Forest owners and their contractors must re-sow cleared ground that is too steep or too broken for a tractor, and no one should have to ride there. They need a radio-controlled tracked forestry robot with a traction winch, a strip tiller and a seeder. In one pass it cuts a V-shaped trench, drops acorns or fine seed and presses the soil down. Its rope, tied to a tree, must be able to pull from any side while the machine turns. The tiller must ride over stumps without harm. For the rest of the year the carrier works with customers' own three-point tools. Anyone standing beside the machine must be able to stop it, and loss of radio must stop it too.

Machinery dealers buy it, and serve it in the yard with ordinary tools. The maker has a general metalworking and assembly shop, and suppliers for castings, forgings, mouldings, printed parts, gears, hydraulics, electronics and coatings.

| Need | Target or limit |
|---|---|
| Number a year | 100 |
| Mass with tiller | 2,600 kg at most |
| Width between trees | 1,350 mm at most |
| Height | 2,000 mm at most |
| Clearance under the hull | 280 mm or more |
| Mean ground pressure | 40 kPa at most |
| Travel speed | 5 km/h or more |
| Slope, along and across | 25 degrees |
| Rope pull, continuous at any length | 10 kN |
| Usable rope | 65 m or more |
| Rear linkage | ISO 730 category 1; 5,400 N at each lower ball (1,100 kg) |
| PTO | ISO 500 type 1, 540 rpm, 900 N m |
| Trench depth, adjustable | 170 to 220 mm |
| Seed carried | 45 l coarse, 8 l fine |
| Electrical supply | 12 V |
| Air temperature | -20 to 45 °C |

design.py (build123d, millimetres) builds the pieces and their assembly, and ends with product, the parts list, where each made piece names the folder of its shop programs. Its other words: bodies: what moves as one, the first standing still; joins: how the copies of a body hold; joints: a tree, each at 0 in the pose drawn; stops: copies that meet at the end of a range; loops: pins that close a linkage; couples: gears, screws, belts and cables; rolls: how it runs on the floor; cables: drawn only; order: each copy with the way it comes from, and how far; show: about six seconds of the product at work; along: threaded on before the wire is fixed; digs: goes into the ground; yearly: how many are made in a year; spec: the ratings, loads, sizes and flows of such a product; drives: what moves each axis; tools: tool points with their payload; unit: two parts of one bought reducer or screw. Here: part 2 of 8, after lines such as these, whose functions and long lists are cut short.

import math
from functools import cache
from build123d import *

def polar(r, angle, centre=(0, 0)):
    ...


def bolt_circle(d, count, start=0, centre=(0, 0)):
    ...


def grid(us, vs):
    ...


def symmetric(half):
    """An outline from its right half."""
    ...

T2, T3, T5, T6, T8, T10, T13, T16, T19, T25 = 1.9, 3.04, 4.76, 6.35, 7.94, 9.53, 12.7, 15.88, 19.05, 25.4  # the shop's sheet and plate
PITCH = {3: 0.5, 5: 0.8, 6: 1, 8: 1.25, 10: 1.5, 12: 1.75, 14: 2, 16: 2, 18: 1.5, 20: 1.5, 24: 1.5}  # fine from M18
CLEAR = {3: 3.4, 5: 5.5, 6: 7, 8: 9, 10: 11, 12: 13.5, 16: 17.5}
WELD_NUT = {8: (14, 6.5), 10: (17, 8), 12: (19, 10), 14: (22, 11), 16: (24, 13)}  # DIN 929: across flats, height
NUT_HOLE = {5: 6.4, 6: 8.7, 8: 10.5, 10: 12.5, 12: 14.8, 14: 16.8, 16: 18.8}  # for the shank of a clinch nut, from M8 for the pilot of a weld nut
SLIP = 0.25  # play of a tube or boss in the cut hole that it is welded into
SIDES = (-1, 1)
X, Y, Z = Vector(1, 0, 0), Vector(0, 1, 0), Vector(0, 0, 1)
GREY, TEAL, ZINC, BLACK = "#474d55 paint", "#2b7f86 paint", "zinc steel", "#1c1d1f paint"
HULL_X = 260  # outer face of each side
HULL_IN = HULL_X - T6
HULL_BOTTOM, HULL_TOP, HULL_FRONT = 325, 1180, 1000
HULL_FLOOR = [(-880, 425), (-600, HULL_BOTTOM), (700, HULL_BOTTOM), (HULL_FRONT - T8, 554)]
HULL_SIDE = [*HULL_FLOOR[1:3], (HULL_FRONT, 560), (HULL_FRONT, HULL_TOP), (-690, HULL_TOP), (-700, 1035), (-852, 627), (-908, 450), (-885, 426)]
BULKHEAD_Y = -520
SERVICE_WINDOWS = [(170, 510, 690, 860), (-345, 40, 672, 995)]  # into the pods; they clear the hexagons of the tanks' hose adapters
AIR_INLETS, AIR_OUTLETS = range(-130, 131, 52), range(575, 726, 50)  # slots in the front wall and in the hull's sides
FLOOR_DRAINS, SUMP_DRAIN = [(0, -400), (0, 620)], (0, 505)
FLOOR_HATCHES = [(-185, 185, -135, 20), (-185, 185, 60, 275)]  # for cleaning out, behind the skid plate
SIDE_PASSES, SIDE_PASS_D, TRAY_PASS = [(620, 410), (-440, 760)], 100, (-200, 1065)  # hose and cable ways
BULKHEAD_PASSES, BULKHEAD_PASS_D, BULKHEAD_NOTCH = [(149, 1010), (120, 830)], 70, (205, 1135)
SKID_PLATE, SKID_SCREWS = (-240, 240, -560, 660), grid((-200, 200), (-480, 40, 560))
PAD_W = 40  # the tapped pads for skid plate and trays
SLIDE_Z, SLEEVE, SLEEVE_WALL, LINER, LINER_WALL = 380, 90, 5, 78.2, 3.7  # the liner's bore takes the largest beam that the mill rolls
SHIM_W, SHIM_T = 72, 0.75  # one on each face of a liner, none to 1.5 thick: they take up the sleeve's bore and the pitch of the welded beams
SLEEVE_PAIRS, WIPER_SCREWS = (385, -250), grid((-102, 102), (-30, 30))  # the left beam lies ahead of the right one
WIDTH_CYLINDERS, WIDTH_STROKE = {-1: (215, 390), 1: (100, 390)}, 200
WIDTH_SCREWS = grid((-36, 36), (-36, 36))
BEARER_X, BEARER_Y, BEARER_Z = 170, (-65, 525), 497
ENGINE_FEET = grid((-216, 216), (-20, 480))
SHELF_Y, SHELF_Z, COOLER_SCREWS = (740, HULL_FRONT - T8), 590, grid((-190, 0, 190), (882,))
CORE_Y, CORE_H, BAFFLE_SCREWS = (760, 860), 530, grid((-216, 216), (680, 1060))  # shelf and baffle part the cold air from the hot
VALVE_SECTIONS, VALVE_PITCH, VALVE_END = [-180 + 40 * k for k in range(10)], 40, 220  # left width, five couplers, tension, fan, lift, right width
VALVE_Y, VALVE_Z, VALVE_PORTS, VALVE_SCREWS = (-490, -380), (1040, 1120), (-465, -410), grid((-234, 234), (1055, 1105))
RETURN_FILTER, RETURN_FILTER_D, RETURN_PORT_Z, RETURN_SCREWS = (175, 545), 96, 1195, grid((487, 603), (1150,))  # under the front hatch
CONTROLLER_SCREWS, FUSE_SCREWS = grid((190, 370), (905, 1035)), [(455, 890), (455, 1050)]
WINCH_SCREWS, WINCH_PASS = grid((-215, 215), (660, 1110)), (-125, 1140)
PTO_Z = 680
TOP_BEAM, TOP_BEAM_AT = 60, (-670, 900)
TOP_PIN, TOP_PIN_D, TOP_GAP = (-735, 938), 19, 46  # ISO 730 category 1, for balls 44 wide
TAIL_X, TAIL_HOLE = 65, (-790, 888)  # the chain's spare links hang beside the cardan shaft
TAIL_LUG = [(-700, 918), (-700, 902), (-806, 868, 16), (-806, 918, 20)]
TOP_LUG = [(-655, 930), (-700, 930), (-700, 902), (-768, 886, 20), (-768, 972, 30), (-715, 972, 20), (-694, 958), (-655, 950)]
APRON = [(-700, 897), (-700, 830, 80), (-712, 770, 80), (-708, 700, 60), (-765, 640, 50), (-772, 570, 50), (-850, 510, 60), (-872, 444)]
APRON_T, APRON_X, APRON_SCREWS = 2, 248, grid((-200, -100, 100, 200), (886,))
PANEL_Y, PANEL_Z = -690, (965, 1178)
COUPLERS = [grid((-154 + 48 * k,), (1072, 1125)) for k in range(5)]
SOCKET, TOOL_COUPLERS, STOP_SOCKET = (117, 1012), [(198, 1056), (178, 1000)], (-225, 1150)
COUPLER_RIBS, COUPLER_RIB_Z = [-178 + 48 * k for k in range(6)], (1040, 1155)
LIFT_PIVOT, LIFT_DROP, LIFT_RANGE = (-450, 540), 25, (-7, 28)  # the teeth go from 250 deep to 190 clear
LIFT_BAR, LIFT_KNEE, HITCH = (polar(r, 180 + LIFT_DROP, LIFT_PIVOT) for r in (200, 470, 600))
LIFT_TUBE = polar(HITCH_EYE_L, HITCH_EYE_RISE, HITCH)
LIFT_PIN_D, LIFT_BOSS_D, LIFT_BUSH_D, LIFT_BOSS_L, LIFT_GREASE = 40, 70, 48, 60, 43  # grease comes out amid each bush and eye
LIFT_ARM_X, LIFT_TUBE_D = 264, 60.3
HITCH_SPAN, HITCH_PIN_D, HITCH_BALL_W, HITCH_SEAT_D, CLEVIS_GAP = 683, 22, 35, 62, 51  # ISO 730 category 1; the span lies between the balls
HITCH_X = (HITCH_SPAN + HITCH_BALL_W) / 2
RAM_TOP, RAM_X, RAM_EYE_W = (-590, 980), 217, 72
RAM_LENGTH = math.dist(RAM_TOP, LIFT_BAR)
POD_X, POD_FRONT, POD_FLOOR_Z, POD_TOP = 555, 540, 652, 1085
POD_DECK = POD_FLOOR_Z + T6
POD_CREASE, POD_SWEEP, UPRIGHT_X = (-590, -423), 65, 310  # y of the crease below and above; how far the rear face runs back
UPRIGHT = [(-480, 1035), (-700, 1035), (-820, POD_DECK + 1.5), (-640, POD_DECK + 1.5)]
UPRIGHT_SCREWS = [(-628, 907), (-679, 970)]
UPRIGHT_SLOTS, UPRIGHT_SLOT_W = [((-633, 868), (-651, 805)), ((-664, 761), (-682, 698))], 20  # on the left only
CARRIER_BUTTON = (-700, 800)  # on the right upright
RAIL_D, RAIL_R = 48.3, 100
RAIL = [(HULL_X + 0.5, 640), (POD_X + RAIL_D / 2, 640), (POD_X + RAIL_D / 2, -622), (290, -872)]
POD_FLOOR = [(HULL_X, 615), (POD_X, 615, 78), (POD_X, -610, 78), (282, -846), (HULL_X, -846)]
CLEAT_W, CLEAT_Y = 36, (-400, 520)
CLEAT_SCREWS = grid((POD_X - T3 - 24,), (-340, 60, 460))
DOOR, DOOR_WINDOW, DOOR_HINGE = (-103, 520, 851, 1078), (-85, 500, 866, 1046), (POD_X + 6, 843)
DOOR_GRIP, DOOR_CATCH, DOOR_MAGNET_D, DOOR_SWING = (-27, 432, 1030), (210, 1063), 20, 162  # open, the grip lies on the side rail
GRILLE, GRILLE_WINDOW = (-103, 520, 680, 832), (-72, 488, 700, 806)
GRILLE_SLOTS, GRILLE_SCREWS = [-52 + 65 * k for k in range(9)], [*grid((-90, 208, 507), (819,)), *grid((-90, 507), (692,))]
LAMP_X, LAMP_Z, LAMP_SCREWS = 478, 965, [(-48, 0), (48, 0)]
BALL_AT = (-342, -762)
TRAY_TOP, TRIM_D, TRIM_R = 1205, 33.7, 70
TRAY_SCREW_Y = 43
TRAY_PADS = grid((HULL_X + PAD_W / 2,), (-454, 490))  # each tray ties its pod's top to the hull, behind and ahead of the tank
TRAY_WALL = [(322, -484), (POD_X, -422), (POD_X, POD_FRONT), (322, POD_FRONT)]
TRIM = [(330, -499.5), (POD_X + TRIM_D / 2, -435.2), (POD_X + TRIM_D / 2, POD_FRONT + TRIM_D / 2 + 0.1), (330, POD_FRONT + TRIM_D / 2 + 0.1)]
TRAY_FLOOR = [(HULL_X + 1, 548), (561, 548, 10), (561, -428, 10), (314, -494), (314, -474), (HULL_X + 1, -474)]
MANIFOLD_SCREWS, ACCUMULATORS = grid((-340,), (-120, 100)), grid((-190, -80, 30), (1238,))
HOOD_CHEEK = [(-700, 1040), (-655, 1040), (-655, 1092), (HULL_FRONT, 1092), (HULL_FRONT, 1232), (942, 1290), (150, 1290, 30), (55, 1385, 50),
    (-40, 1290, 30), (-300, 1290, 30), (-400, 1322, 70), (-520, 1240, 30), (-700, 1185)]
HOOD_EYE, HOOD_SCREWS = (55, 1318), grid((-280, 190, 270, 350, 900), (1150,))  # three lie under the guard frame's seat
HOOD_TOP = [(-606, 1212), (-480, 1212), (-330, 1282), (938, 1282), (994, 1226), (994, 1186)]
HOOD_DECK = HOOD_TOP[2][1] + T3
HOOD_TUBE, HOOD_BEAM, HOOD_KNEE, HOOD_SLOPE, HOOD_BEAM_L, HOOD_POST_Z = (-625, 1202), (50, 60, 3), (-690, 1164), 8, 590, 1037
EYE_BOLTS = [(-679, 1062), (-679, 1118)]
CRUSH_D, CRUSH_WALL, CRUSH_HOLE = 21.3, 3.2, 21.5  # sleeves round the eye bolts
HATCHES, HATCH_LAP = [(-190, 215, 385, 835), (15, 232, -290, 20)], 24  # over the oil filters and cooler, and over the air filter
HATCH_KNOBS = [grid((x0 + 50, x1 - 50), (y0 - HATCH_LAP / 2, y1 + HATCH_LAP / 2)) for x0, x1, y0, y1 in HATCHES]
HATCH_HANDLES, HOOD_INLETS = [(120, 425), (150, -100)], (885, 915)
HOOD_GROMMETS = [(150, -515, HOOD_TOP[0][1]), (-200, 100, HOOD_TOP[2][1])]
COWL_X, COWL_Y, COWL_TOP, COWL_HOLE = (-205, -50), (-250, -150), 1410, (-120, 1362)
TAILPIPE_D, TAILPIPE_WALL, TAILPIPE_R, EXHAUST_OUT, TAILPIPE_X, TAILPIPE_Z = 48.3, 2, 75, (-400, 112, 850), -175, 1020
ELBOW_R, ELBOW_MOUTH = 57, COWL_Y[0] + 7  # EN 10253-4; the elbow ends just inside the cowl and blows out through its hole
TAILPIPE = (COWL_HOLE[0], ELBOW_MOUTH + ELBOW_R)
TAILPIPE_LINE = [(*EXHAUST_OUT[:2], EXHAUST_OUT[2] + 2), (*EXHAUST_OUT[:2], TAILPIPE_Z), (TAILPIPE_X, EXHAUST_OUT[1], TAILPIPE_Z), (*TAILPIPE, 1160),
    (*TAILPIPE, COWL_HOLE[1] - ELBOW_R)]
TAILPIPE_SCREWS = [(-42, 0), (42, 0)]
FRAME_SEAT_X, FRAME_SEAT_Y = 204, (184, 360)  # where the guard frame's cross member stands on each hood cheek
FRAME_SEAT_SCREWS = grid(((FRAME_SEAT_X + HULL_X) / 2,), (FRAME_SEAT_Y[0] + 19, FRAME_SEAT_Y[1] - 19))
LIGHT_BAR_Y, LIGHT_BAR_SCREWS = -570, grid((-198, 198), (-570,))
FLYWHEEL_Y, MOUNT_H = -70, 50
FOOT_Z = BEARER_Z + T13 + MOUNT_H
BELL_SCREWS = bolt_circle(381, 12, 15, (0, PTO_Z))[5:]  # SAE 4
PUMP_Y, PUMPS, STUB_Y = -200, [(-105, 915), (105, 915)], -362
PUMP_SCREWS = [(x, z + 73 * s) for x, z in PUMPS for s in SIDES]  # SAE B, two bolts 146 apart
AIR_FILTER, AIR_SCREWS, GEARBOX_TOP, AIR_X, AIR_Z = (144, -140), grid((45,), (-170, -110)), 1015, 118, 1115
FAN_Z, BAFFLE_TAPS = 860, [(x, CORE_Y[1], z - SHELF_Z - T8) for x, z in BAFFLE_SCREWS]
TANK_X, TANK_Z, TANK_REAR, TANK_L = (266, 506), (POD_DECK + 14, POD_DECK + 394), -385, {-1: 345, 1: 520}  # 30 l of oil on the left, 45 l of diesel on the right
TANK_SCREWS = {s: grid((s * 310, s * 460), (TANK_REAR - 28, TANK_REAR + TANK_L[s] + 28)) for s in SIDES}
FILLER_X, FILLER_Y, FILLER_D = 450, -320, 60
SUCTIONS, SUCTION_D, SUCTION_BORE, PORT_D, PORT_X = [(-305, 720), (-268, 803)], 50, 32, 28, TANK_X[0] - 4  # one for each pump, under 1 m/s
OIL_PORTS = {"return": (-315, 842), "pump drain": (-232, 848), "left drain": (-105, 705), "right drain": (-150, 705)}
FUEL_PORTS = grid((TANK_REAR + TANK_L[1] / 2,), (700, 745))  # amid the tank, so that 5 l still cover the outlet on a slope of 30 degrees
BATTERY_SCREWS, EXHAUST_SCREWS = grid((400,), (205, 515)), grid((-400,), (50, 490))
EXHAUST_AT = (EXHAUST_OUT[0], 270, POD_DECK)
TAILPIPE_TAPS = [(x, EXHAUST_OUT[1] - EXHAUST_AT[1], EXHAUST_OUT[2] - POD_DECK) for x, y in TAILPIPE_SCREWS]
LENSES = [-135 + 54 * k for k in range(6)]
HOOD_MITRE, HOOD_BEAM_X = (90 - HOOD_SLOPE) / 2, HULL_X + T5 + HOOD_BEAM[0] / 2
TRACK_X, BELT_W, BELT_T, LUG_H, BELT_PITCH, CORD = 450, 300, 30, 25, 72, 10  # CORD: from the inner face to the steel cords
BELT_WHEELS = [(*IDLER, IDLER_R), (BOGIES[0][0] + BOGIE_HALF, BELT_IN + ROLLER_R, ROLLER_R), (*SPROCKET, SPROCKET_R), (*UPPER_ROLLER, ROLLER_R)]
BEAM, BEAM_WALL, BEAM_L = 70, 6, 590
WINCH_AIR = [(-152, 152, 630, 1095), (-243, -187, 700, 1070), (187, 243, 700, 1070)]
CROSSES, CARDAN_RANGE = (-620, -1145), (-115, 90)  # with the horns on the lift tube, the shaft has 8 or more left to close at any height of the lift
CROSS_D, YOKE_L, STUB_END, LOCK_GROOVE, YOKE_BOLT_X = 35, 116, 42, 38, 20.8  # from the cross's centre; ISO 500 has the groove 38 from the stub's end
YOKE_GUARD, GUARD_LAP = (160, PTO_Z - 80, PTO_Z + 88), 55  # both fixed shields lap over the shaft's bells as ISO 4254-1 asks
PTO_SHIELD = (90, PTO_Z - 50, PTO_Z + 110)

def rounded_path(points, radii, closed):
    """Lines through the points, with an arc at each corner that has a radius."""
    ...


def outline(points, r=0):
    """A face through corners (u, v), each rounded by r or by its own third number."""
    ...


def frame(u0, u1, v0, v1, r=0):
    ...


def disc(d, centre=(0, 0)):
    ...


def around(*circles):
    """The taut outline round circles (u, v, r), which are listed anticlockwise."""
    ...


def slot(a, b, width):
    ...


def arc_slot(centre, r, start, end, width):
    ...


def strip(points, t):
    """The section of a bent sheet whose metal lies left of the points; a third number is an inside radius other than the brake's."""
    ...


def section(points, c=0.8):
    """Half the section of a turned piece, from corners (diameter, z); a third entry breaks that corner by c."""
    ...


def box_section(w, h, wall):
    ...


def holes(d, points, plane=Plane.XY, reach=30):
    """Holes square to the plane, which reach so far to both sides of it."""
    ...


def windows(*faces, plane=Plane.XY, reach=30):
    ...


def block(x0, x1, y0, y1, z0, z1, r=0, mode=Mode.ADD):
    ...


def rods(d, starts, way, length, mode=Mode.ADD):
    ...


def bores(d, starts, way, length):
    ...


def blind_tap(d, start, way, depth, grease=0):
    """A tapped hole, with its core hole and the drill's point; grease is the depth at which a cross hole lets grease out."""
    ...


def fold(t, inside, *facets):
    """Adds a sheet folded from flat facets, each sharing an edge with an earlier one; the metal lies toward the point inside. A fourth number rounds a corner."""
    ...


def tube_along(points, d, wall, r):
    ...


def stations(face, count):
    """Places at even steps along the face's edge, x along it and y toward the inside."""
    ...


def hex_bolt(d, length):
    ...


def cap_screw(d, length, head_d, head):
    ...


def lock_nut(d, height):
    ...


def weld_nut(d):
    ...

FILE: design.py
@cache
def clinch_nut(d, outside, height):
    with BuildPart() as part:
        revolve(section([(d, -0.9), (NUT_HOLE[d], -0.9), (NUT_HOLE[d], 0), (outside, 0), (outside, height), (d, height)]))
    return part.part


@cache
def grommet(hole, t):
    with BuildPart() as part:
        revolve(section([(hole - 7, -2), (hole + 2, -2), (hole + 3, 0), (hole, 0), (hole, t), (hole + 6, t), (hole + 4, t + 2), (hole - 7, t + 2)]))
    return part.part


@cache
def pot_magnet(d):
    """Its face, at z = 0, stands 0.5 proud of the sheet whose back its flange is glued to."""
    with BuildPart() as part:
        revolve(section([(0, -7), (d + 6, -7), (d + 6, -0.5 - T3), (d, -0.5 - T3), (d, 0), (0, 0)]))
    return part.part


@cache
def ring(d, bore, length):
    with BuildPart() as part:
        revolve(section([(bore, 0), (d, 0), (d, length), (bore, length)]))
    return part.part


@cache
def box_tube(w, h, wall, length):
    with BuildPart() as part:
        extrude(box_section(w, h, wall), length)
    return part.part


@cache
def tie_bar(d, length, thread, grease=0):
    """A round bar along z, about its middle, tapped at both ends."""
    with BuildPart() as part:
        revolve(section([(0, -length / 2), (d, -length / 2, "c"), (d, length / 2, "c"), (0, length / 2)]))
        for s in SIDES:
            blind_tap(thread, (0, 0, s * length / 2), -s * Z, 2 * thread + 2, grease)
    return part.part


# ---- Placing
def copies(piece, places):
    return [place * piece for place in places]


def along(point, way, x_dir=None):
    return Plane(origin=point, x_dir=x_dir, z_dir=way).location


def flank(s, x, t):
    """For a lengthwise plate t thick, whose inner face lies x from the middle on side s."""
    return Plane.YZ.offset(x if s > 0 else -x - t).location


def across(y):
    """For a cross plate whose front face lies at y."""
    return Plane.XZ.offset(-y).location


def outward(s, x, points):
    """Places at x from the middle on side s, with z pointing out."""
    return [along((s * x, *p), s * X, Y) for p in points]


def inward(s, x, points):
    return [along((s * x, *p), -s * X, Y) for p in points]


def both(x, points):
    return [place for s in SIDES for place in outward(s, x, points)]


def upright(z, points, way=1):
    return [along((*p, z), way * Z, X) for p in points]


def facing(y, points, way=-1):
    return [along((p[0], y, p[1]), way * Y, X) for p in points]


def made(folder, material, finish, **more):
    return {"folder": folder, "material": material, "finish": finish, **more}


def std(name, finish=ZINC):
    return {"bought": name, "finish": finish}


def unit(name, kg, finish, material="steel", threads=(), **more):
    return {"bought": name, "grams": round(kg * 1000), "finish": finish, "material": material,
        **({"threads": list(threads)} if threads else {}), **more}


def nut_to_weld(d):
    return unit(f"hexagon weld nut DIN 929 M{d}", 4e-6 * WELD_NUT[d][0] ** 2 * WELD_NUT[d][1], GREY,
        threads=threads(d, [(0, 0, -1)], Z, WELD_NUT[d][1] + 1))


def threads(d, starts, way, depth, male=False):
    return [{"male": male, "d": d, "pitch": PITCH[d], "from": list(p), "to": list(Vector(p) + way * depth)} for p in starts]


def filler_thread(z, male):
    return [{"male": male, "d": FILLER_D, "pitch": 2, "from": [0, 0, z], "to": [0, 0, z - 16 - 4 * male]}]


def roller_threads(end):
    return [thread for s in SIDES for thread in threads(12, [(0, 0, s * end)], -s * Z, 22)]


def ends(places, z):
    """Two places for each, z from its middle and pointing outward; the first is on its -z side."""
    return [place * turn * Pos(0, 0, z) for place in places for turn in (Rot(0, 180, 0), Rot(0, 0, 0))]


# ---- Hull


def make_hull_side():
    with BuildPart() as part:
        extrude(outline(HULL_SIDE, 15), T6)
        half = SLEEVE / 2 + SLIP / 2
        windows(*[frame(*window, 30) for window in SERVICE_WINDOWS],
            *[frame(y - SLEEVE / 2 - half, y + SLEEVE / 2 + half, SLIDE_Z - half, SLIDE_Z + half, 6) for y in SLEEVE_PAIRS])
        windows(arc_slot(LIFT_PIVOT, math.dist(LIFT_PIVOT, LIFT_BAR), 179 + LIFT_DROP - LIFT_RANGE[1],
            181 + LIFT_DROP - LIFT_RANGE[0], LIFT_PIN_D + 6))
        windows(*[slot((y, 700), (y, 1060), 30) for y in AIR_OUTLETS])
        holes(LIFT_BOSS_D + SLIP, [LIFT_PIVOT])
        holes(LIFT_PIN_D + 0.4, [RAM_TOP])
        holes(SIDE_PASS_D, SIDE_PASSES)
        holes(62, WIDTH_CYLINDERS.values())
        windows(slot((TRAY_PASS[0] - 20, TRAY_PASS[1]), (TRAY_PASS[0] + 20, TRAY_PASS[1]), 44),
            slot((EXHAUST_OUT[1], TAILPIPE_Z), (EXHAUST_OUT[1], HULL_TOP), 70))
        holes(CLEAR[10], [(y + u, z + v) for y, z in WIDTH_CYLINDERS.values() for u, v in WIDTH_SCREWS])
        holes(NUT_HOLE[10], HOOD_SCREWS)
        holes(NUT_HOLE[12], EYE_BOLTS)
        holes(8, RETURN_SCREWS)
        holes(6, CONTROLLER_SCREWS + FUSE_SCREWS + [(y + u, SLIDE_Z + v) for y in SLEEVE_PAIRS for u, v in WIPER_SCREWS])
    return part.part


def make_hull_floor():
    with BuildPart() as part:
        extrude(Plane.YZ * strip(HULL_FLOOR, T5), HULL_IN, both=True)
        holes(CLEAR[8], SKID_SCREWS, Plane.XY.offset(HULL_BOTTOM))
        holes(25, FLOOR_DRAINS, Plane.XY.offset(HULL_BOTTOM))
        holes(50, [SUMP_DRAIN], Plane.XY.offset(HULL_BOTTOM))
        windows(*[frame(*hatch, 40) for hatch in FLOOR_HATCHES], plane=Plane.XY.offset(HULL_BOTTOM))
    return part.part


def make_front_wall():
    with BuildPart() as part:
        extrude(frame(-HULL_IN, HULL_IN, HULL_FLOOR[-1][1], HULL_TOP), T8)
        windows(*[frame(x - 21, x + 21, *WINCH_AIR[0][2:], 10) for x in AIR_INLETS], *[frame(*window, 20) for window in WINCH_AIR[1:]])
        holes(NUT_HOLE[16], WINCH_SCREWS)
        holes(60, [WINCH_PASS])
    return part.part


def make_bulkhead():
    with BuildPart() as part:
        extrude(frame(-HULL_IN, HULL_IN, HULL_BOTTOM + T5, HULL_TOP), T5)
        holes(130, [(0, PTO_Z)])
        holes(BULKHEAD_PASS_D, BULKHEAD_PASSES)
        holes(NUT_HOLE[8], VALVE_SCREWS)
        windows(frame(-BULKHEAD_NOTCH[0], BULKHEAD_NOTCH[0], BULKHEAD_NOTCH[1], HULL_TOP + 40, 20))  # hoses to the couplers and the lift
    return part.part


def shield(sizes, length):
    """A hood, open below, from its half width, its lower edge and its roof."""
    half, low, high = sizes
    with BuildPart() as part:
        extrude(strip([(-half, low), (-half, high), (half, high), (half, low)], T3), length)
    return part.part


def make_beam_sleeve():
    return box_tube(SLEEVE, SLEEVE, SLEEVE_WALL, 2 * HULL_X)


def make_slide_liner():
    return box_tube(LINER, LINER, LINER_WALL, 2 * HULL_X)


def make_slide_shim():
    with BuildPart() as part:
        block(-SHIM_W / 2, SHIM_W / 2, LINER / 2, LINER / 2 + SHIM_T, 0, 2 * HULL_X)
    return part.part


def make_wiper_plate():
    """It keeps two liners in, scrapes one beam and drains the other's sleeve."""
    half = BEAM / 2 + 1.8
    with BuildPart() as part:
        extrude(frame(-111, 111, -52, 52, 8), T3)
        windows(frame(SLEEVE / 2 - half, SLEEVE / 2 + half, -half, half, 2 * BEAM_WALL), slot((-SLEEVE / 2, -29), (-SLEEVE / 2, 29), 12))
        holes(CLEAR[6], WIPER_SCREWS)
    return part.part


def make_engine_bearer():
    with BuildPart() as part:
        extrude(outline([(BEARER_X, BEARER_Y[0], 15), (HULL_IN, BEARER_Y[0]), (HULL_IN, BEARER_Y[1]), (BEARER_X, BEARER_Y[1], 15)]), T13)
        holes(12, ENGINE_FEET[2:])
    return part.part


def make_cylinder_pad():
    z = WIDTH_CYLINDERS[1][1]
    with BuildPart() as part:
        extrude(frame(-58, 58, HULL_BOTTOM + T5 + 0.2 - z, BEARER_Z - 0.2 - z, 4), T13)
        holes(62, [(0, 0)])
        holes(10, WIDTH_SCREWS)
    return part.part


def make_cooler_shelf():
    with BuildPart() as part:
        extrude(frame(-HULL_IN, HULL_IN, *SHELF_Y), T8)
        holes(8, COOLER_SCREWS)
    return part.part


def make_top_link_beam():
    with BuildPart() as part:
        extrude(Plane.YZ * Pos(*TOP_BEAM_AT) * box_section(TOP_BEAM, TOP_BEAM, 5), HULL_IN, both=True)
        holes(5, APRON_SCREWS, Plane(across(APRON[0][0])), 10)
    return part.part


def make_top_link_lug():
    with BuildPart() as part:
        extrude(outline(TOP_LUG), T10)
        holes(TOP_PIN_D + 0.4, [TOP_PIN])
    return part.part


def make_tail_lug():
    with BuildPart() as part:
        extrude(outline(TAIL_LUG), T10)
        holes(14, [TAIL_HOLE])
    return part.part


def make_pto_shield():
    return shield(PTO_SHIELD, BULKHEAD_Y - T5 - CROSSES[0] + GUARD_LAP)


def make_coupler_panel():
    with BuildPart() as part:
        extrude(frame(-HULL_IN, HULL_IN, *PANEL_Z), T5)
        holes(20, [p for pair in COUPLERS for p in pair] + [STOP_SOCKET])
        holes(24, [SOCKET, *TOOL_COUPLERS])
        windows(*[frame(-HULL_X, 14 - HULL_IN, z - 12, z + 12, 2) for y, z in EYE_BOLTS])  # round the eye bolts' nuts
    return part.part


def make_coupler_rib():
    low, high = COUPLER_RIB_Z
    with BuildPart() as part:
        extrude(outline([(PANEL_Y, low), (PANEL_Y, high), (PANEL_Y - 24, high, 8), (PANEL_Y - 24, low, 8)]), T3 / 2, both=True)
    return part.part


def make_lift_boss():
    with BuildPart() as part:
        revolve(section([(LIFT_BUSH_D, 0, "c"), (LIFT_BOSS_D, 0, "c"), (LIFT_BOSS_D, LIFT_BOSS_L, "c"), (LIFT_BUSH_D, LIFT_BOSS_L, "c")]))
    return part.part


def make_lift_bush():
    d, bore = LIFT_BUSH_D + 0.09, LIFT_PIN_D + 0.3  # the bore closes by 0.08 when the bush is pressed in
    with BuildPart() as part:
        revolve(section([(bore, 0, "c"), (d, 0, "c"), (d, LIFT_BOSS_L, "c"), (bore, LIFT_BOSS_L, "c")]))
    return part.part


def pod_floor(s):
    with BuildPart() as part:
        extrude(outline([(s * p[0], *p[1:]) for p in POD_FLOOR]), T6)
        holes(6, TANK_SCREWS[s] + (BATTERY_SCREWS if s > 0 else EXHAUST_SCREWS))
        holes(CLEAR[8], [(s * x, y) for x, y in CLEAT_SCREWS])
        if s < 0:
            holes(CLEAR[16], [BALL_AT])
    return part.part


def make_left_pod_floor():
    return pod_floor(-1)


def make_right_pod_floor():
    return pod_floor(1)


def make_side_rail():
    with BuildPart() as part:
        tube_along(RAIL, RAIL_D, 3.2, RAIL_R)
    return part.part


def rear_upright(s):
    with BuildPart() as part:
        face = [(s * UPRIGHT_X, y, z) for y, z in UPRIGHT]
        fold(T5, (0, 0, 800), face, [face[1], face[2], (s * HULL_X, *UPRIGHT[2]), (s * HULL_X, *UPRIGHT[1])])
        holes(8, UPRIGHT_SCREWS, Plane.YZ.offset(s * UPRIGHT_X), 10)
        if s > 0:
            holes(20, [CARRIER_BUTTON], Plane.YZ.offset(UPRIGHT_X), 10)
            holes(66, [RAM_TOP], Plane.YZ.offset(UPRIGHT_X), 10)  # way for the cylinder pin
        else:
            windows(*[slot(*span, UPRIGHT_SLOT_W) for span in UPRIGHT_SLOTS], plane=Plane.YZ.offset(-UPRIGHT_X), reach=10)
    return part.part


def make_left_upright():
    return rear_upright(-1)


def make_right_upright():
    return rear_upright(1)


def make_skid_plate():
    with BuildPart() as part:
        extrude(frame(*SKID_PLATE, 30), T5)
        holes(CLEAR[8], SKID_SCREWS)
        holes(25, FLOOR_DRAINS)
        holes(50, [SUMP_DRAIN])
    return part.part


def make_skid_screw():
    return hex_bolt(8, 20)


def make_skid_pad():
    with BuildPart() as part:
        extrude(frame(-PAD_W / 2, PAD_W / 2, -PAD_W / 2, PAD_W / 2, 5), T10)
        holes(8, [(0, 0)])
    return part.part


def make_valve_nut():
    return weld_nut(8)


def make_hood_nut():
    return weld_nut(10)


def make_eye_nut():
    return weld_nut(12)


def make_winch_nut():
    return weld_nut(16)


def make_side_grommet():
    return grommet(SIDE_PASS_D, T6)


def make_bulkhead_grommet():
    return grommet(BULKHEAD_PASS_D, T5)


def make_ball_pin():
    with BuildPart() as part:
        revolve(section([(0, -28), (16, -28), (16, 0), (44, 0), (44, 8), (28, 14), (28, 40), (0, 40)]))
        with Locations((0, 0, 45)):
            Sphere(25)
    return part.part


def make_ball_nut():
    return lock_nut(16, 19.6)


# ---- Rear lift


def make_lift_arm():
    with BuildPart() as part:
        extrude(around((*LIFT_PIVOT, 62), (*LIFT_KNEE, 46)) + around((*LIFT_KNEE, 46), (*LIFT_TUBE, 42)), T13)
        holes(LIFT_PIN_D + 0.4, [LIFT_PIVOT, LIFT_BAR])
        holes(LIFT_TUBE_D + SLIP, [LIFT_TUBE])
    return part.part


def make_lift_tube():
    return ring(LIFT_TUBE_D, LIFT_TUBE_D - 16, 2 * HITCH_X + 28)


def make_hitch_eye():
    with BuildPart() as part:
        extrude(around((*LIFT_TUBE, 40), (*HITCH, 42)), T13)
        holes(HITCH_SEAT_D + SLIP, [HITCH])
        holes(LIFT_TUBE_D + SLIP, [LIFT_TUBE])
    return part.part


def make_hitch_ball():
    """The socket's cones lead it into a clevis. Ball and socket are one piece."""
    half = [(HITCH_SEAT_D, T13 / 2), (44, 14), (32, HITCH_BALL_W / 2), (HITCH_PIN_D + 0.4, HITCH_BALL_W / 2, "c")]
    with BuildPart() as part:
        revolve(section([*half, *[(d, -z, *c) for d, z, *c in half[::-1]]]))
    return part.part


def make_lift_pin():
    return tie_bar(LIFT_PIN_D, 2 * (LIFT_ARM_X + T13), 12, LIFT_GREASE)


def make_cylinder_pin():
    return tie_bar(LIFT_PIN_D, 2 * HULL_X, 12, LIFT_GREASE)


def make_pin_washer():
    return ring(62, CLEAR[12], T5)


def make_pin_screw():
    with BuildPart() as part:
        add(hex_bolt(12, 25))
        holes(3, [(0, 0)])
    return part.part


def make_cylinder_spacer():
    return ring(48.3, 41.1, 2 * RAM_X - RAM_EYE_W - 1)


def make_lift_cylinder_barrel():
    with BuildPart() as part:
        revolve(section([(0, 26), (60, 26), (60, 280), (25.2, 280), (25.2, 250), (50, 250), (50, 90), (0, 90)]))
        rods(68, [(-RAM_EYE_W / 2, 0, 0)], X, RAM_EYE_W)
        block(-62, 0, -20, 20, 95, 165)  # holding valve
        block(0, 35, -20, 20, 95, 165)
        bores(50, [(0, 0, 90)], Z, 160)
        bores(LIFT_PIN_D + 0.2, [(-RAM_EYE_W / 2, 0, 0)], X, RAM_EYE_W)
    return part.part


def make_lift_cylinder_rod():
    with BuildPart() as part:
        revolve(section([(0, 195), (49.8, 195), (49.8, 225), (25, 225), (25, RAM_LENGTH), (0, RAM_LENGTH)]))
        rods(68, [(-RAM_EYE_W / 2, 0, RAM_LENGTH)], X, RAM_EYE_W)
        bores(LIFT_PIN_D + 0.2, [(-RAM_EYE_W / 2, 0, RAM_LENGTH)], X, RAM_EYE_W)
    return part.part


def make_apron():
    with BuildPart() as part:
        extrude(Plane.YZ * strip([(y, z, *r) for y, z, *r in APRON[::-1]], APRON_T), APRON_X, both=True)
        holes(CLEAR[5], APRON_SCREWS, Plane(across(APRON[0][0])), 10)
        block(-74, 74, -800, -690, 600, 845, mode=Mode.SUBTRACT)  # way for the cardan shaft
        block(-1.5, 1.5, -900, -740, 400, 620, mode=Mode.SUBTRACT)  # slit, to fit it round the shaft
    return part.part


def make_apron_strip():
    with BuildPart() as part:
        extrude(frame(-APRON_X, APRON_X, 872, 899, 3), T3)
        holes(CLEAR[5], APRON_SCREWS)
    return part.part


def make_apron_screw():
    return hex_bolt(5, 10)


@cache
def coupler(thread, d, length):
    with BuildPart() as part:
        revolve(section([(0, -16), (thread, -16), (thread, 0), (d - 6, 0), (d - 6, length - 22), (d, length - 22), (d, length, "c"), (0, length)], 3))
        extrude(outline(bolt_circle(d + 2, 6)), 9)
    return part.part


def make_yellow_coupler():
    return coupler(20, 28, 42)


def make_green_coupler():
    return coupler(20, 28, 42)


def make_blue_coupler():
    return coupler(20, 28, 42)


def make_red_coupler():
    return coupler(20, 28, 42)


def make_white_coupler():
    return coupler(20, 28, 42)


def make_tool_coupler():
    return coupler(24, 36, 55)


def make_implement_socket():
    return coupler(24, 46, 45)


def make_stop_socket():
    return coupler(20, 30, 40)

# ---- Power pack


def make_engine_mount():
    with BuildPart() as part:
        revolve(section([(0, -14), (12, -14), (12, 0), (70, 0), (70, 5), (60, 18), (60, 32), (70, 45), (70, MOUNT_H), (12, MOUNT_H),
            (12, MOUNT_H - 20), (0, MOUNT_H - 20)]))
    return part.part


def make_engine():
    with BuildPart() as part:
        rods(404, [(0, FLYWHEEL_Y, PTO_Z)], Y, 100)  # flywheel housing, SAE 4
        block(-130, 130, 30, 540, FOOT_Z, 930, 25)  # crankcase
        block(-105, 105, 60, 520, 450, FOOT_Z + 5, 30)  # sump
        block(-115, 115, 40, 530, 925, 1030, 12)  # cylinder head
        block(-85, 85, 55, 515, 1025, 1090, 22)  # rocker cover
        rods(24, [(0, 110 + 115 * k, 1085) for k in range(4)], Z, 30)  # injectors
        block(110, 165, 130, 440, 945, 1010, 20)  # intake manifold
        rods(56, [(AIR_X, 175, 1005)], Z, AIR_Z - 1005)  # air inlet; its pipes to and from the turbocharger are left out
        block(AIR_X - 30, AIR_X + 30, 120, 205, AIR_Z - 30, AIR_Z + 30, 20)
        block(-160, -110, 130, 440, 930, 985, 20)  # exhaust manifold
        rods(130, [(-215, 300, 790)], X, 90)  # turbocharger
        rods(44, [(-175, 300, 800)], Z, 150)
        rods(90, [(165, 130, 650)], Y, 200)  # starter
        rods(125, [(170, 270, 830)], Y, 165)  # alternator
        rods(85, [(-150, 480, 930)], Z, 130)  # oil filter, changed from above
        rods(50, [(45, 470, 1085)], Z, 25)  # oil filler
        rods(10, [(122, 480, 900)], Z, 230)  # dipstick
        rods(24, [(*SUMP_DRAIN, 452)], -Z, 12)  # drain plug
        rods(150, [(0, 535, PTO_Z)], Y, 40)  # crank pulley
        rods(110, [(0, 535, 860)], Y, 40)  # water pump
        for x, y in ENGINE_FEET:
            block(min(x * 0.55, x * 1.1), max(x * 0.55, x * 1.1), y - 35, y + 35, FOOT_Z, FOOT_Z + 14)
        bores(CLEAR[12], [(x, y, FOOT_Z) for x, y in ENGINE_FEET], Z, 14)
        bores(362, [(0, FLYWHEEL_Y, PTO_Z)], Y, 70)
        bores(80.2, [(0, FLYWHEEL_Y, PTO_Z)], Y, 200.2)
        bores(110.4, [(0, FLYWHEEL_Y + 149.8, PTO_Z)], Y, 20.4)
        bores(10, [(x, FLYWHEEL_Y, z) for x, z in BELL_SCREWS], Y, 22)
    return part.part


def make_flywheel():
    with BuildPart() as part:
        revolve(section([(0, 24), (200, 24), (200, 14), (340, 14), (340, 54), (80, 54), (80, 150), (110, 150), (110, 170), (80, 170),
            (80, 200), (0, 200)]))
        extrude(spline(0.1), 56, mode=Mode.SUBTRACT)
    return part.part


def make_engine_screw():
    return hex_bolt(12, 30)


def make_pto_gearbox():
    with BuildPart() as part:
        rods(404, [(0, FLYWHEEL_Y, PTO_Z)], -Y, 14)
        rods(361.9, [(0, FLYWHEEL_Y, PTO_Z)], Y, 8)  # SAE 4 pilot
        extrude(across(FLYWHEEL_Y - 10) * outline(symmetric([(105, 570), (150, 760), (195, 840), (195, GEARBOX_TOP)]), 20), FLYWHEEL_Y - 10 - PUMP_Y)
        rods(190, [(0, PUMP_Y, PTO_Z)], -Y, 170)  # clutch housing
        rods(120, [(0, PUMP_Y, PTO_Z)], -Y, 290)
        bores(50.2, [(0, -510, PTO_Z)], Y, 460)
        bores(120.4, [(0, -320.2, PTO_Z)], Y, 60.4)
        bores(80.4, [(0, -470, PTO_Z)], Y, 30.4)
        bores(101.7, [(x, PUMP_Y, z) for x, z in PUMPS], Y, 12)
        bores(12, [(x, PUMP_Y, z) for x, z in PUMP_SCREWS], Y, 24)
        bores(CLEAR[10], [(x, FLYWHEEL_Y, z) for x, z in BELL_SCREWS], -Y, 14)
        bores(8, [(x, y, GEARBOX_TOP) for x, y in AIR_SCREWS], -Z, 16)
    return part.part


def spline(play=0):
    """ISO 500 type 1: 34.9 across, six splines."""
    return disc(28.9 + play) + [Rot(0, 0, 60 * k) * frame(-17.4 - play / 2, 17.4 + play / 2, -4.3 - play / 2, 4.3 + play / 2) & disc(34.9 + play)
        for k in range(3)]


def pto_end(start, end):
    """The splined end of a shaft, with the groove in which a yoke's bolt lies."""
    extrude(Pos(0, 0, start) * spline(), end - start)
    with Locations((0, 0, end - LOCK_GROOVE)):
        Torus(21.5, 6.8, mode=Mode.SUBTRACT)


def make_pto_stub():
    with BuildPart() as part:
        revolve(section([(0, 0), (50, 0), (50, 77.8), (80, 77.8), (80, 107.8), (50, 107.8), (50, 132), (0, 132)]))
        pto_end(120, STUB_Y - CROSSES[0] - STUB_END)
    return part.part


def make_gearbox_input():
    with BuildPart() as part:
        revolve(section([(0, 0), (50, 0), (50, 41.8), (120, 41.8), (120, 101.8), (50, 101.8), (50, 300.8), (0, 300.8)]))
        extrude(Pos(0, 0, 290.8) * spline(), 55)
    return part.part


def make_bell_screw():
    return hex_bolt(10, 30)


def pump_flange():
    """SAE B: pilot 101.6, two bolts 146 apart."""
    extrude(around((0, -73, 16), (0, 0, 60)), 16)
    extrude(around((0, 73, 16), (0, 0, 60)), 16)
    rods(101.6, [(0, 0, 0)], -Z, 9)
    holes(14, [(0, -73), (0, 73)])


def make_travel_pump():
    with BuildPart() as part:
        pump_flange()
        for z in (14, 140):
            block(-72, 72, -56, 56, z, z + 120, 14)
            rods(36, [(-90, 30, z + 60)], X, 180)  # coils
        block(-32, 32, -86, -50, 218, 252)  # brake release and two-speed valves
        rods(100, [(0, 0, 10)], Z, 285)
    return part.part


def make_tool_pump():
    inlet = (SUCTIONS[1][1] - PUMPS[1][1], PUMP_Y - SUCTIONS[1][0])
    with BuildPart() as part:
        pump_flange()
        block(-78, 78, -56, 56, 14, 205, 16)
        rods(36, [(-95, 30, 110)], X, 190)  # coils
        block(-42, 42, -48, 48, 200, 295, 20)  # gear pump
        rods(50, [(-78, *inlet)], X, 52)  # inlet of the charge pump and the gear pump
        rods(44, [(-50, *inlet)], Y, 70)
    return part.part


def make_pump_screw():
    return hex_bolt(12, 35)


def make_air_filter():
    """It stands upright under the rear hatch, through which its cover and element come out."""
    x, y = AIR_FILTER
    with BuildPart() as part:
        block(AIR_SCREWS[0][0] - 15, x + 30, y - 50, y + 50, 0, 6)
        rods(150, [(x, y, 6)], Z, 233)
        rods(160, [(x, y, 199)], Z, 40)  # cover
        rods(50, [(AIR_X, y, AIR_Z - GEARBOX_TOP)], Y, 95)
        holes(CLEAR[8], AIR_SCREWS, reach=7)
    return part.part


def make_cooler():
    z = FAN_Z - SHELF_Z - T8
    with BuildPart() as part:
        block(-235, 235, *CORE_Y, 0, CORE_H, 8)
        block(-220, 220, 850, 900, 0, 6)
        rods(450, [(0, 690, z)], Y, 72)  # shroud
        bores(440, [(0, 690, z)], Y, 70)
        block(-224, 224, 682, 694, z - 15, z + 15)
        block(-15, 15, 682, 694, z - 224, z + 224)
        add([Plane(origin=(0, 684, z), z_dir=Y).location * ring(d + 6, d, 4) for d in range(104, 440, 20)])  # finger guard, 7 mm gaps
        rods(90, [(0, 605, z)], Y, 90)  # fan motor
        bores(20.2, [(0, 650, z)], Y, 46)
        bores(30.4, [(0, 660, z)], Y, 10.4)
        bores(6, BAFFLE_TAPS, -Y, 14)
        holes(CLEAR[8], COOLER_SCREWS, reach=7)
    return part.part


def make_fan():
    with BuildPart() as part:
        revolve(section([(0, 0), (20, 0), (20, 8.2), (30, 8.2), (30, 18.2), (20, 18.2), (20, 52), (120, 52), (120, 98), (0, 98)]))
        add([Rot(0, 0, 360 * k / 7) * Pos(130, 0, 75) * Rot(30, 0, 0) * Solid.make_box(160, 70, 4, Plane(origin=(-80, -35, -2))) for k in range(7)])
    return part.part


def make_cooler_baffle():
    low, top, x = SHELF_Z + T8 + 6.5, SHELF_Z + T8 + CORE_H - 12, WINCH_PASS[0]
    side = [(205, top, 10), (205, low), (HULL_IN - 1, low), (HULL_IN - 1, HULL_TOP + 1), (HULL_X - 1, HULL_TOP + 1), (HULL_X - 1, HOOD_DECK - T3 - 1)]
    with BuildPart() as part:
        extrude(outline(symmetric(side)), T2)
        windows(frame(x - 28, x + 28, top - 20, 1172, 15))  # the winch's hoses
        holes(CLEAR[6], BAFFLE_SCREWS)
    return part.part


def make_valve_bank():
    (back, front), (low, high), half = VALVE_Y, VALVE_Z, VALVE_PITCH / 2 - 1
    with BuildPart() as part:
        block(-VALVE_END, VALVE_END, back, front, low, high)
        for x in VALVE_SECTIONS:
            block(x - half, x + half, front, front + 80, low + 10, high - 10, 4)  # actuator
        rods(30, [(x, back, (low + high) / 2) for x in VALVE_SECTIONS], -Y, 20)  # spring caps
        for s in SIDES:  # the end plates, with their feet
            block(*sorted((s * (VALVE_END - 20), s * VALVE_END)), BULKHEAD_Y, back, low, high)
            block(*sorted((s * (VALVE_END - 20), s * (VALVE_END + 26))), BULKHEAD_Y, BULKHEAD_Y + 8, low, high)
        holes(CLEAR[8], VALVE_SCREWS, Plane(across(BULKHEAD_Y)), 10)
    return part.part


def make_return_filter():
    """Its cap is on top, and the element comes up through the front hatch."""
    (x, y), z = RETURN_FILTER, RETURN_SCREWS[0][1]
    with BuildPart() as part:
        rods(RETURN_FILTER_D, [(x, y, RETURN_PORT_Z + 20)], -Z, 175)
        rods(76, [(x, y, RETURN_PORT_Z + 20)], Z, 18)
        block(x, HULL_IN, y - 20, y + 20, z - 15, z + 15)
        block(HULL_IN - 6, HULL_IN, RETURN_SCREWS[0][0] - 10, RETURN_SCREWS[1][0] + 10, z - 15, z + 15)
        holes(CLEAR[8], RETURN_SCREWS, Plane.YZ.offset(HULL_IN), 8)
    return part.part


def make_unit_screw():
    return hex_bolt(8, 16)


def make_valve_screw():
    return hex_bolt(8, 20)


def make_foot_screw():
    return hex_bolt(6, 16)


def make_battery():
    with BuildPart() as part:
        block(-87, 88, -139, 139, 0, 175, 5)
        block(-25, 25, -168, 168, 0, 8)
        rods(18, [(55, -110, 175), (55, 110, 175)], Z, 18)
        holes(CLEAR[6], [(0, y - 360) for x, y in BATTERY_SCREWS], reach=9)
    return part.part


def make_exhaust_filter():
    x, y, z = Vector(EXHAUST_OUT) - Vector(EXHAUST_AT)
    with BuildPart() as part:
        block(-30, 30, -238, 238, 0, 8)
        rods(200, [(0, -120, 132)], Y, 315)
        for band in (-95, 110):
            rods(210, [(0, band, 132)], Y, 20)
            block(-30, 30, band, band + 20, 0, 40)
        rods(50, [(0, 30, 132)], X, 125)  # inlet
        rods(110, [(0, y - 32, 132)], Y, 75)
        block(-58, 58, y - 32, y + 32, 132, z)  # outlet flange
        bores(44, [(x, y, z)], -Z, 60)
        bores(8, TAILPIPE_TAPS, -Z, 16)
        holes(CLEAR[6], [(0, v - EXHAUST_AT[1]) for u, v in EXHAUST_SCREWS], reach=9)
    return part.part


def make_tailpipe():
    with BuildPart() as part:
        tube_along(TAILPIPE_LINE, TAILPIPE_D, TAILPIPE_WALL, TAILPIPE_R)
    return part.part


def make_tailpipe_elbow():
    with BuildPart() as part:
        revolve(disc(TAILPIPE_D) - disc(TAILPIPE_D - 2 * TAILPIPE_WALL), Axis((0, -ELBOW_R, 0), X), 90)
    return part.part


def make_tailpipe_flange():
    with BuildPart() as part:
        extrude(frame(-56, 56, -32, 32, 20), T5)
        holes(TAILPIPE_D + SLIP, [(0, 0)])
        holes(CLEAR[8], TAILPIPE_SCREWS)
    return part.part


def make_tailpipe_screw():
    return hex_bolt(8, 16)


def make_controller():
    with BuildPart() as part:
        extrude(frame(178, 382, 892, 1048, 8), 6)
        extrude(frame(205, 355, 898, 1042, 8), 42)
        extrude(frame(226, 338, 915, 950, 5), 62)  # keyed plug
        holes(CLEAR[6], CONTROLLER_SCREWS)
    return part.part


def make_fuse_box():
    with BuildPart() as part:
        extrude(frame(435, 475, 880, 1060, 8), 6)
        extrude(frame(405, 505, 905, 1035, 8), 65)
        holes(CLEAR[6], FUSE_SCREWS)
    return part.part


def tank_half(s, upper):
    (x0, x1), (z0, z1) = TANK_X, TANK_Z
    corners = [(x1, z0 + T2), (x1, z1), (x0, z1)] if upper else [(x0, z1 - T2), (x0, z0), (x1, z0)]
    with BuildPart() as part:
        extrude(across(TANK_REAR) * strip([(s * x, z) for x, z in corners][::s], T2), -TANK_L[s])
        if upper:
            holes(FILLER_D + SLIP, [(s * FILLER_X, FILLER_Y)], Plane.XY.offset(z1))
        else:
            holes(PORT_D + SLIP, FUEL_PORTS if s > 0 else OIL_PORTS.values(), Plane.YZ.offset(s * x0), 10)
        if s < 0 and not upper:
            holes(SUCTION_D + SLIP, SUCTIONS, Plane.YZ.offset(-x0), 10)
    return part.part


def make_oil_tank_top():
    return tank_half(-1, True)


def make_oil_tank_bottom():
    return tank_half(-1, False)


def make_fuel_tank_top():
    return tank_half(1, True)


def make_fuel_tank_bottom():
    return tank_half(1, False)


def make_tank_end():
    with BuildPart() as part:
        extrude(Plane.YZ * strip([(0, TANK_Z[1] - POD_DECK + 4), (0, 0), (44, 0)], T3), (TANK_X[1] - TANK_X[0]) / 2 + 3, both=True)
        holes(CLEAR[6], grid((-75, 75), (28,)), reach=5)
    return part.part


def tank_port(d, bore):
    with BuildPart() as part:
        revolve(section([(bore, -12), (d, -12, "c"), (d, 0), (d + 8, 0), (d + 8, TANK_X[0] - PORT_X), (bore, TANK_X[0] - PORT_X)]))
    return part.part


def make_tank_port():
    return tank_port(PORT_D, 9)


def make_suction_port():
    return tank_port(SUCTION_D, SUCTION_BORE)


def make_filler_neck():
    return ring(FILLER_D, FILLER_D - 6, 70)


def make_filler_cap():
    with BuildPart() as part:
        revolve(section([(0, 0), (FILLER_D, 0), (FILLER_D, -16), (76, -16), (76, 18, "c"), (0, 18)], 3))
    return part.part


# ---- Pods, trays and hood


def pod_corners(s):
    """The rear face of a pod: along the crease, then back along its inner edge."""
    (y0, y1), z0, z1 = POD_CREASE, POD_DECK + 2, POD_TOP - 2
    return [(s * POD_X, y0, z0), (s * POD_X, y1, z1), (s * (UPRIGHT_X + 2), y1 - POD_SWEEP, z1), (s * (UPRIGHT_X + 2), y0 - POD_SWEEP, z0)]


def lamp_plane(s):
    a, b, c, d = map(Vector, pod_corners(s))
    centre = a + (b - a) * ((LAMP_Z - a.Z) / (b.Z - a.Z)) + (d - a) * ((POD_X - LAMP_X) / abs(d.X - a.X))
    return Plane(origin=centre, x_dir=(a - d) * s, z_dir=(b - a).cross(d - a) * s)


def pod_skin(s):
    rear = pod_corners(s)
    low, high = ((s * POD_X, POD_FRONT, p[2]) for p in rear[:2])
    with BuildPart() as part:
        fold(T3, (0, 0, 800), [low, rear[0], rear[1], high], rear, [low, high, (s * (HULL_X + 1), *high[1:]), (s * (HULL_X + 1), *low[1:])])
        side = Plane.YZ.offset(s * POD_X)
        windows(frame(*DOOR_WINDOW, 15), frame(*GRILLE_WINDOW, 10), plane=side)
        holes(NUT_HOLE[6], GRILLE_SCREWS, side)
        holes(DOOR_MAGNET_D + 0.3, [DOOR_CATCH], side)
        windows(frame(-39, 39, -27, 27, 6), plane=lamp_plane(s), reach=5)
        holes(NUT_HOLE[5], LAMP_SCREWS, lamp_plane(s), 5)
    return part.part


def make_left_pod_skin():
    return pod_skin(-1)


def make_right_pod_skin():
    return pod_skin(1)


def make_pod_cleat():
    with BuildPart() as part:
        extrude(frame(POD_X - T3 - CLEAT_W, POD_X - T3, *CLEAT_Y), T8 / 2, both=True)
        holes(8, CLEAT_SCREWS)
    return part.part


def make_pod_screw():
    return hex_bolt(8, 16)


def make_grille():
    with BuildPart() as part:
        extrude(frame(*GRILLE, 6), T2)
        windows(*[frame(y - 13, y + 13, 700, 806, 6) for y in GRILLE_SLOTS])
        holes(CLEAR[6], GRILLE_SCREWS)
    return part.part


def make_grille_nut():
    return clinch_nut(6, 11, 4)


def make_pod_door():
    with BuildPart() as part:
        extrude(frame(*DOOR, 6), T2)
    return part.part


def make_door_grip():
    with BuildPart() as part:
        extrude(strip([(0, 20), (0, -8), (20, 4)], T2), (DOOR_GRIP[1] - DOOR_GRIP[0]) / 2, both=True)
    return part.part


@cache
def hinge_pin(length):
    """The fixed part of a weld-on hinge, along z."""
    with BuildPart() as part:
        revolve(section([(0, -length / 2), (12, -length / 2), (12, 40 - length / 2), (6, 40 - length / 2), (6, length / 2 - 40),
            (12, length / 2 - 40), (12, length / 2), (0, length / 2)]))
    return part.part


@cache
def hinge_leaf(length, offset, screws=()):
    """Its moving part: the leaf points along -y, with its seat at x = offset."""
    with BuildPart() as part:
        rods(11, [(0, 0, 40.3 - length / 2)], Z, length - 80.6)
        block(offset, offset + 2, -36, 0, 40.3 - length / 2, length / 2 - 40.3)
        holes(6.2, [(0, 0)], reach=length)
        if screws:
            holes(CLEAR[6], [(-24, z) for z in screws], Plane.YZ)
    return part.part


def make_door_hinge_pin():
    return hinge_pin(620)


def make_door_hinge_leaf():
    return hinge_leaf(620, POD_X + 0.5 + T2 - DOOR_HINGE[0])


def make_door_magnet():
    return pot_magnet(DOOR_MAGNET_D)


def make_work_lamp():
    with BuildPart() as part:
        extrude(frame(-56, 56, -33, 33, 10), 4)
        extrude(frame(-38, 38, -26, 26, 6), -34)
        extrude(frame(-38, 38, -26, 26, 8), 9)
        holes(CLEAR[5], LAMP_SCREWS)
    return part.part


def make_lamp_nut():
    return clinch_nut(5, 8.7, 2)


def make_lamp_screw():
    return cap_screw(5, 10, 8.5, 5)


def tray_floor(s):
    with BuildPart() as part:
        extrude(outline([(s * p[0], *p[1:]) for p in TRAY_FLOOR]), T3)
        holes(CLEAR[8], [(s * x, y) for x, y in CLEAT_SCREWS + TRAY_PADS] + (MANIFOLD_SCREWS if s < 0 else []))
        holes(FILLER_D + 8, [(s * FILLER_X, FILLER_Y)])
        holes(64, [(s * 340, TRAY_PASS[0])])  # drain and hose way
    return part.part


def make_left_tray_floor():
    return tray_floor(-1)


def make_right_tray_floor():
    return tray_floor(1)


def make_tray_wall():
    with BuildPart() as part:
        extrude(strip([(*p, TRIM_R - TRIM_D / 2 - T3 + 0.5) for p in TRAY_WALL], T3), (TRAY_TOP - POD_TOP - T3) / 2, both=True)
        holes(NUT_HOLE[6], [(TRAY_SCREW_Y, 0)], Plane.YZ.offset(POD_X), 10)
    return part.part


def make_tray_wall_nut():
    return clinch_nut(6, 11, 4)


def make_tray_trim():
    with BuildPart() as part:
        tube_along(TRIM, TRIM_D, 2.6, TRIM_R)
    return part.part


def make_accumulator_manifold():
    with BuildPart() as part:
        extrude(flank(-1, 323, 34) * outline([(-150, POD_TOP + T3), (150, POD_TOP + T3), (150, 1270), (-220, 1270), (-220, 1200),
            (-150, 1200)], 4), 34)
        rods(36, [(-357, 110, 1235)], -X, 60)  # coil
        bores(8, [(x, y, POD_TOP + T3) for x, y in MANIFOLD_SCREWS], Z, 16)
        bores(18, [(-357, y, z) for y, z in ACCUMULATORS], X, 16)
    return part.part


def make_accumulator():
    with BuildPart() as part:
        revolve(Plane.XZ * outline([(0, -12), (9, -12), (9, 0), (18, 0), (18, 14), (52, 20, 38), (52, 138, 38), (12, 144), (12, 158), (0, 158)]))
    return part.part


def make_hood_cheek():
    with BuildPart() as part:
        extrude(outline(HOOD_CHEEK, 8) + disc(TRIM_D + 6, HOOD_TUBE), T5)
        holes(44, [HOOD_EYE])
        holes(CLEAR[10], HOOD_SCREWS)
        holes(14, EYE_BOLTS)
        windows(*[slot((y, 1195), (y, 1255), 18) for y in range(420, 601, 45)])
    return part.part


def make_hood_top():
    (x, y), half = TAILPIPE, TAILPIPE_D / 2 + 5
    tailpipe_way = outline([(x - half, ELBOW_MOUTH - 3, 4), (x + half, ELBOW_MOUTH - 3, 4), (x + half, y + half), (x - half, y + half)], 25)  # the hood comes down over the elbow
    with BuildPart() as part:
        extrude(Plane.YZ * strip(HOOD_TOP, T3), HULL_X, both=True)
        windows(*[slot((-180, y), (180, y), 16) for y in HOOD_INLETS], *[frame(*hatch, 20) for hatch in HATCHES], tailpipe_way,
            plane=Plane.XY.offset(HOOD_DECK), reach=10)
        holes(NUT_HOLE[6], HATCH_KNOBS[0] + HATCH_KNOBS[1], Plane.XY.offset(HOOD_DECK), 10)
        holes(NUT_HOLE[6], LIGHT_BAR_SCREWS, Plane.XY.offset(HOOD_TOP[0][1]), 10)
        holes(14, HOOD_GROMMETS, reach=10)
    return part.part


def hatch(k, *vents):
    x0, x1, y0, y1 = HATCHES[k]
    with BuildPart() as part:
        extrude(frame(x0 - HATCH_LAP, x1 + HATCH_LAP, y0 - HATCH_LAP, y1 + HATCH_LAP, 20), T2)
        holes(CLEAR[6], HATCH_KNOBS[k])
        if vents:
            windows(*vents)
    return part.part


def make_front_hatch():
    return hatch(0, *[slot((-160, y), (185, y), 16) for y in range(500, 781, 40)])


def make_rear_hatch():
    return hatch(1)


def make_hatch_handle():
    path = rounded_path([Vector(0, y, z) for y, z in ((-50, 0), (-50, 40), (50, 40), (50, 0))], [18] * 4, False)
    with BuildPart() as part:
        sweep(disc(10, (0, -50)), path)
    return part.part


def make_hatch_knob():
    with BuildPart() as part:
        revolve(section([(0, -10), (6, -10), (6, 0), (14, 0), (14, 10), (32, 13), (32, 21, "c"), (0, 21)], 2))
    return part.part


def make_grommet():
    return grommet(14, T3)


def frame_pad(hole):
    with BuildPart() as part:
        extrude(frame(FRAME_SEAT_X, HULL_X, *FRAME_SEAT_Y, 8), T13)
        holes(hole, FRAME_SEAT_SCREWS)
    return part.part


def make_frame_seat():
    return frame_pad(12)


def make_hood_tube():
    return ring(TRIM_D, TRIM_D - 5.2, 2 * HULL_X)


def mitred_beam(length, bolts=()):
    """Box section along z, mitred at z = 0."""
    with BuildPart() as part:
        extrude(Pos(0, 0, -HOOD_BEAM[1]) * box_section(*HOOD_BEAM), length + HOOD_BEAM[1])
        split(bisect_by=Plane(origin=(0, 0, 0), z_dir=(0, *polar(1, 90 + HOOD_MITRE))), keep=Keep.TOP)
        if bolts:
            holes(CRUSH_HOLE, bolts, Plane.YZ)
    return part.part


def make_hood_post():
    return mitred_beam(HOOD_KNEE[1] - HOOD_POST_Z, [(y - HOOD_KNEE[0], HOOD_KNEE[1] - z) for y, z in EYE_BOLTS])


def make_hood_post_sleeve():
    return ring(CRUSH_D, CRUSH_D - 2 * CRUSH_WALL, HOOD_BEAM[0])


def make_hood_beam():
    return mitred_beam(HOOD_BEAM_L)


def make_exhaust_cowl():
    (x0, x1), (y0, y1) = COWL_X, COWL_Y
    with BuildPart() as part:
        top = [(x0, y0, COWL_TOP), (x1, y0, COWL_TOP), (x1, y1, COWL_TOP), (x0, y1, COWL_TOP)]
        fold(T3, (0, 0, 0), top, [top[0], top[1], (x1 + 20, y0, HOOD_DECK), (x0 - 10, y0, HOOD_DECK)],
            [top[2], top[3], (x0, y1 + 60, HOOD_DECK + 1.4), (x1, y1 + 60, HOOD_DECK + 1.4)])
        holes(60, [COWL_HOLE], Plane(across(y0)), 10)
    return part.part


def make_light_bar():
    with BuildPart() as part:
        block(-175, 175, -32, 32, 14, 82, 10)
        for s in SIDES:
            block(s * 178 - 3, s * 178 + 3, -18, 18, 0, 62)
            block(s * 194 - 18, s * 194 + 18, -18, 18, 0, 4)
        windows(*[frame(x - 23, x + 23, 28, 68, 6) for x in LENSES], plane=Plane(across(-32)), reach=8)
        holes(CLEAR[6], [(x, 0) for x, y in LIGHT_BAR_SCREWS], reach=5)
    return part.part


def make_light_bar_lens():
    with BuildPart() as part:
        extrude(frame(-20, 20, -18, 18, 6), 6)
    return part.part


def make_light_bar_nut():
    return clinch_nut(6, 11, 4)


# ---- Track units


def belt_face(depth):
    return around(*[(y, z, r + depth) for y, z, r in BELT_WHEELS])


@cache
def belt_stations():
    return stations(belt_face(CORD), 2 * round(belt_face(CORD).outer_wire().length / BELT_PITCH))
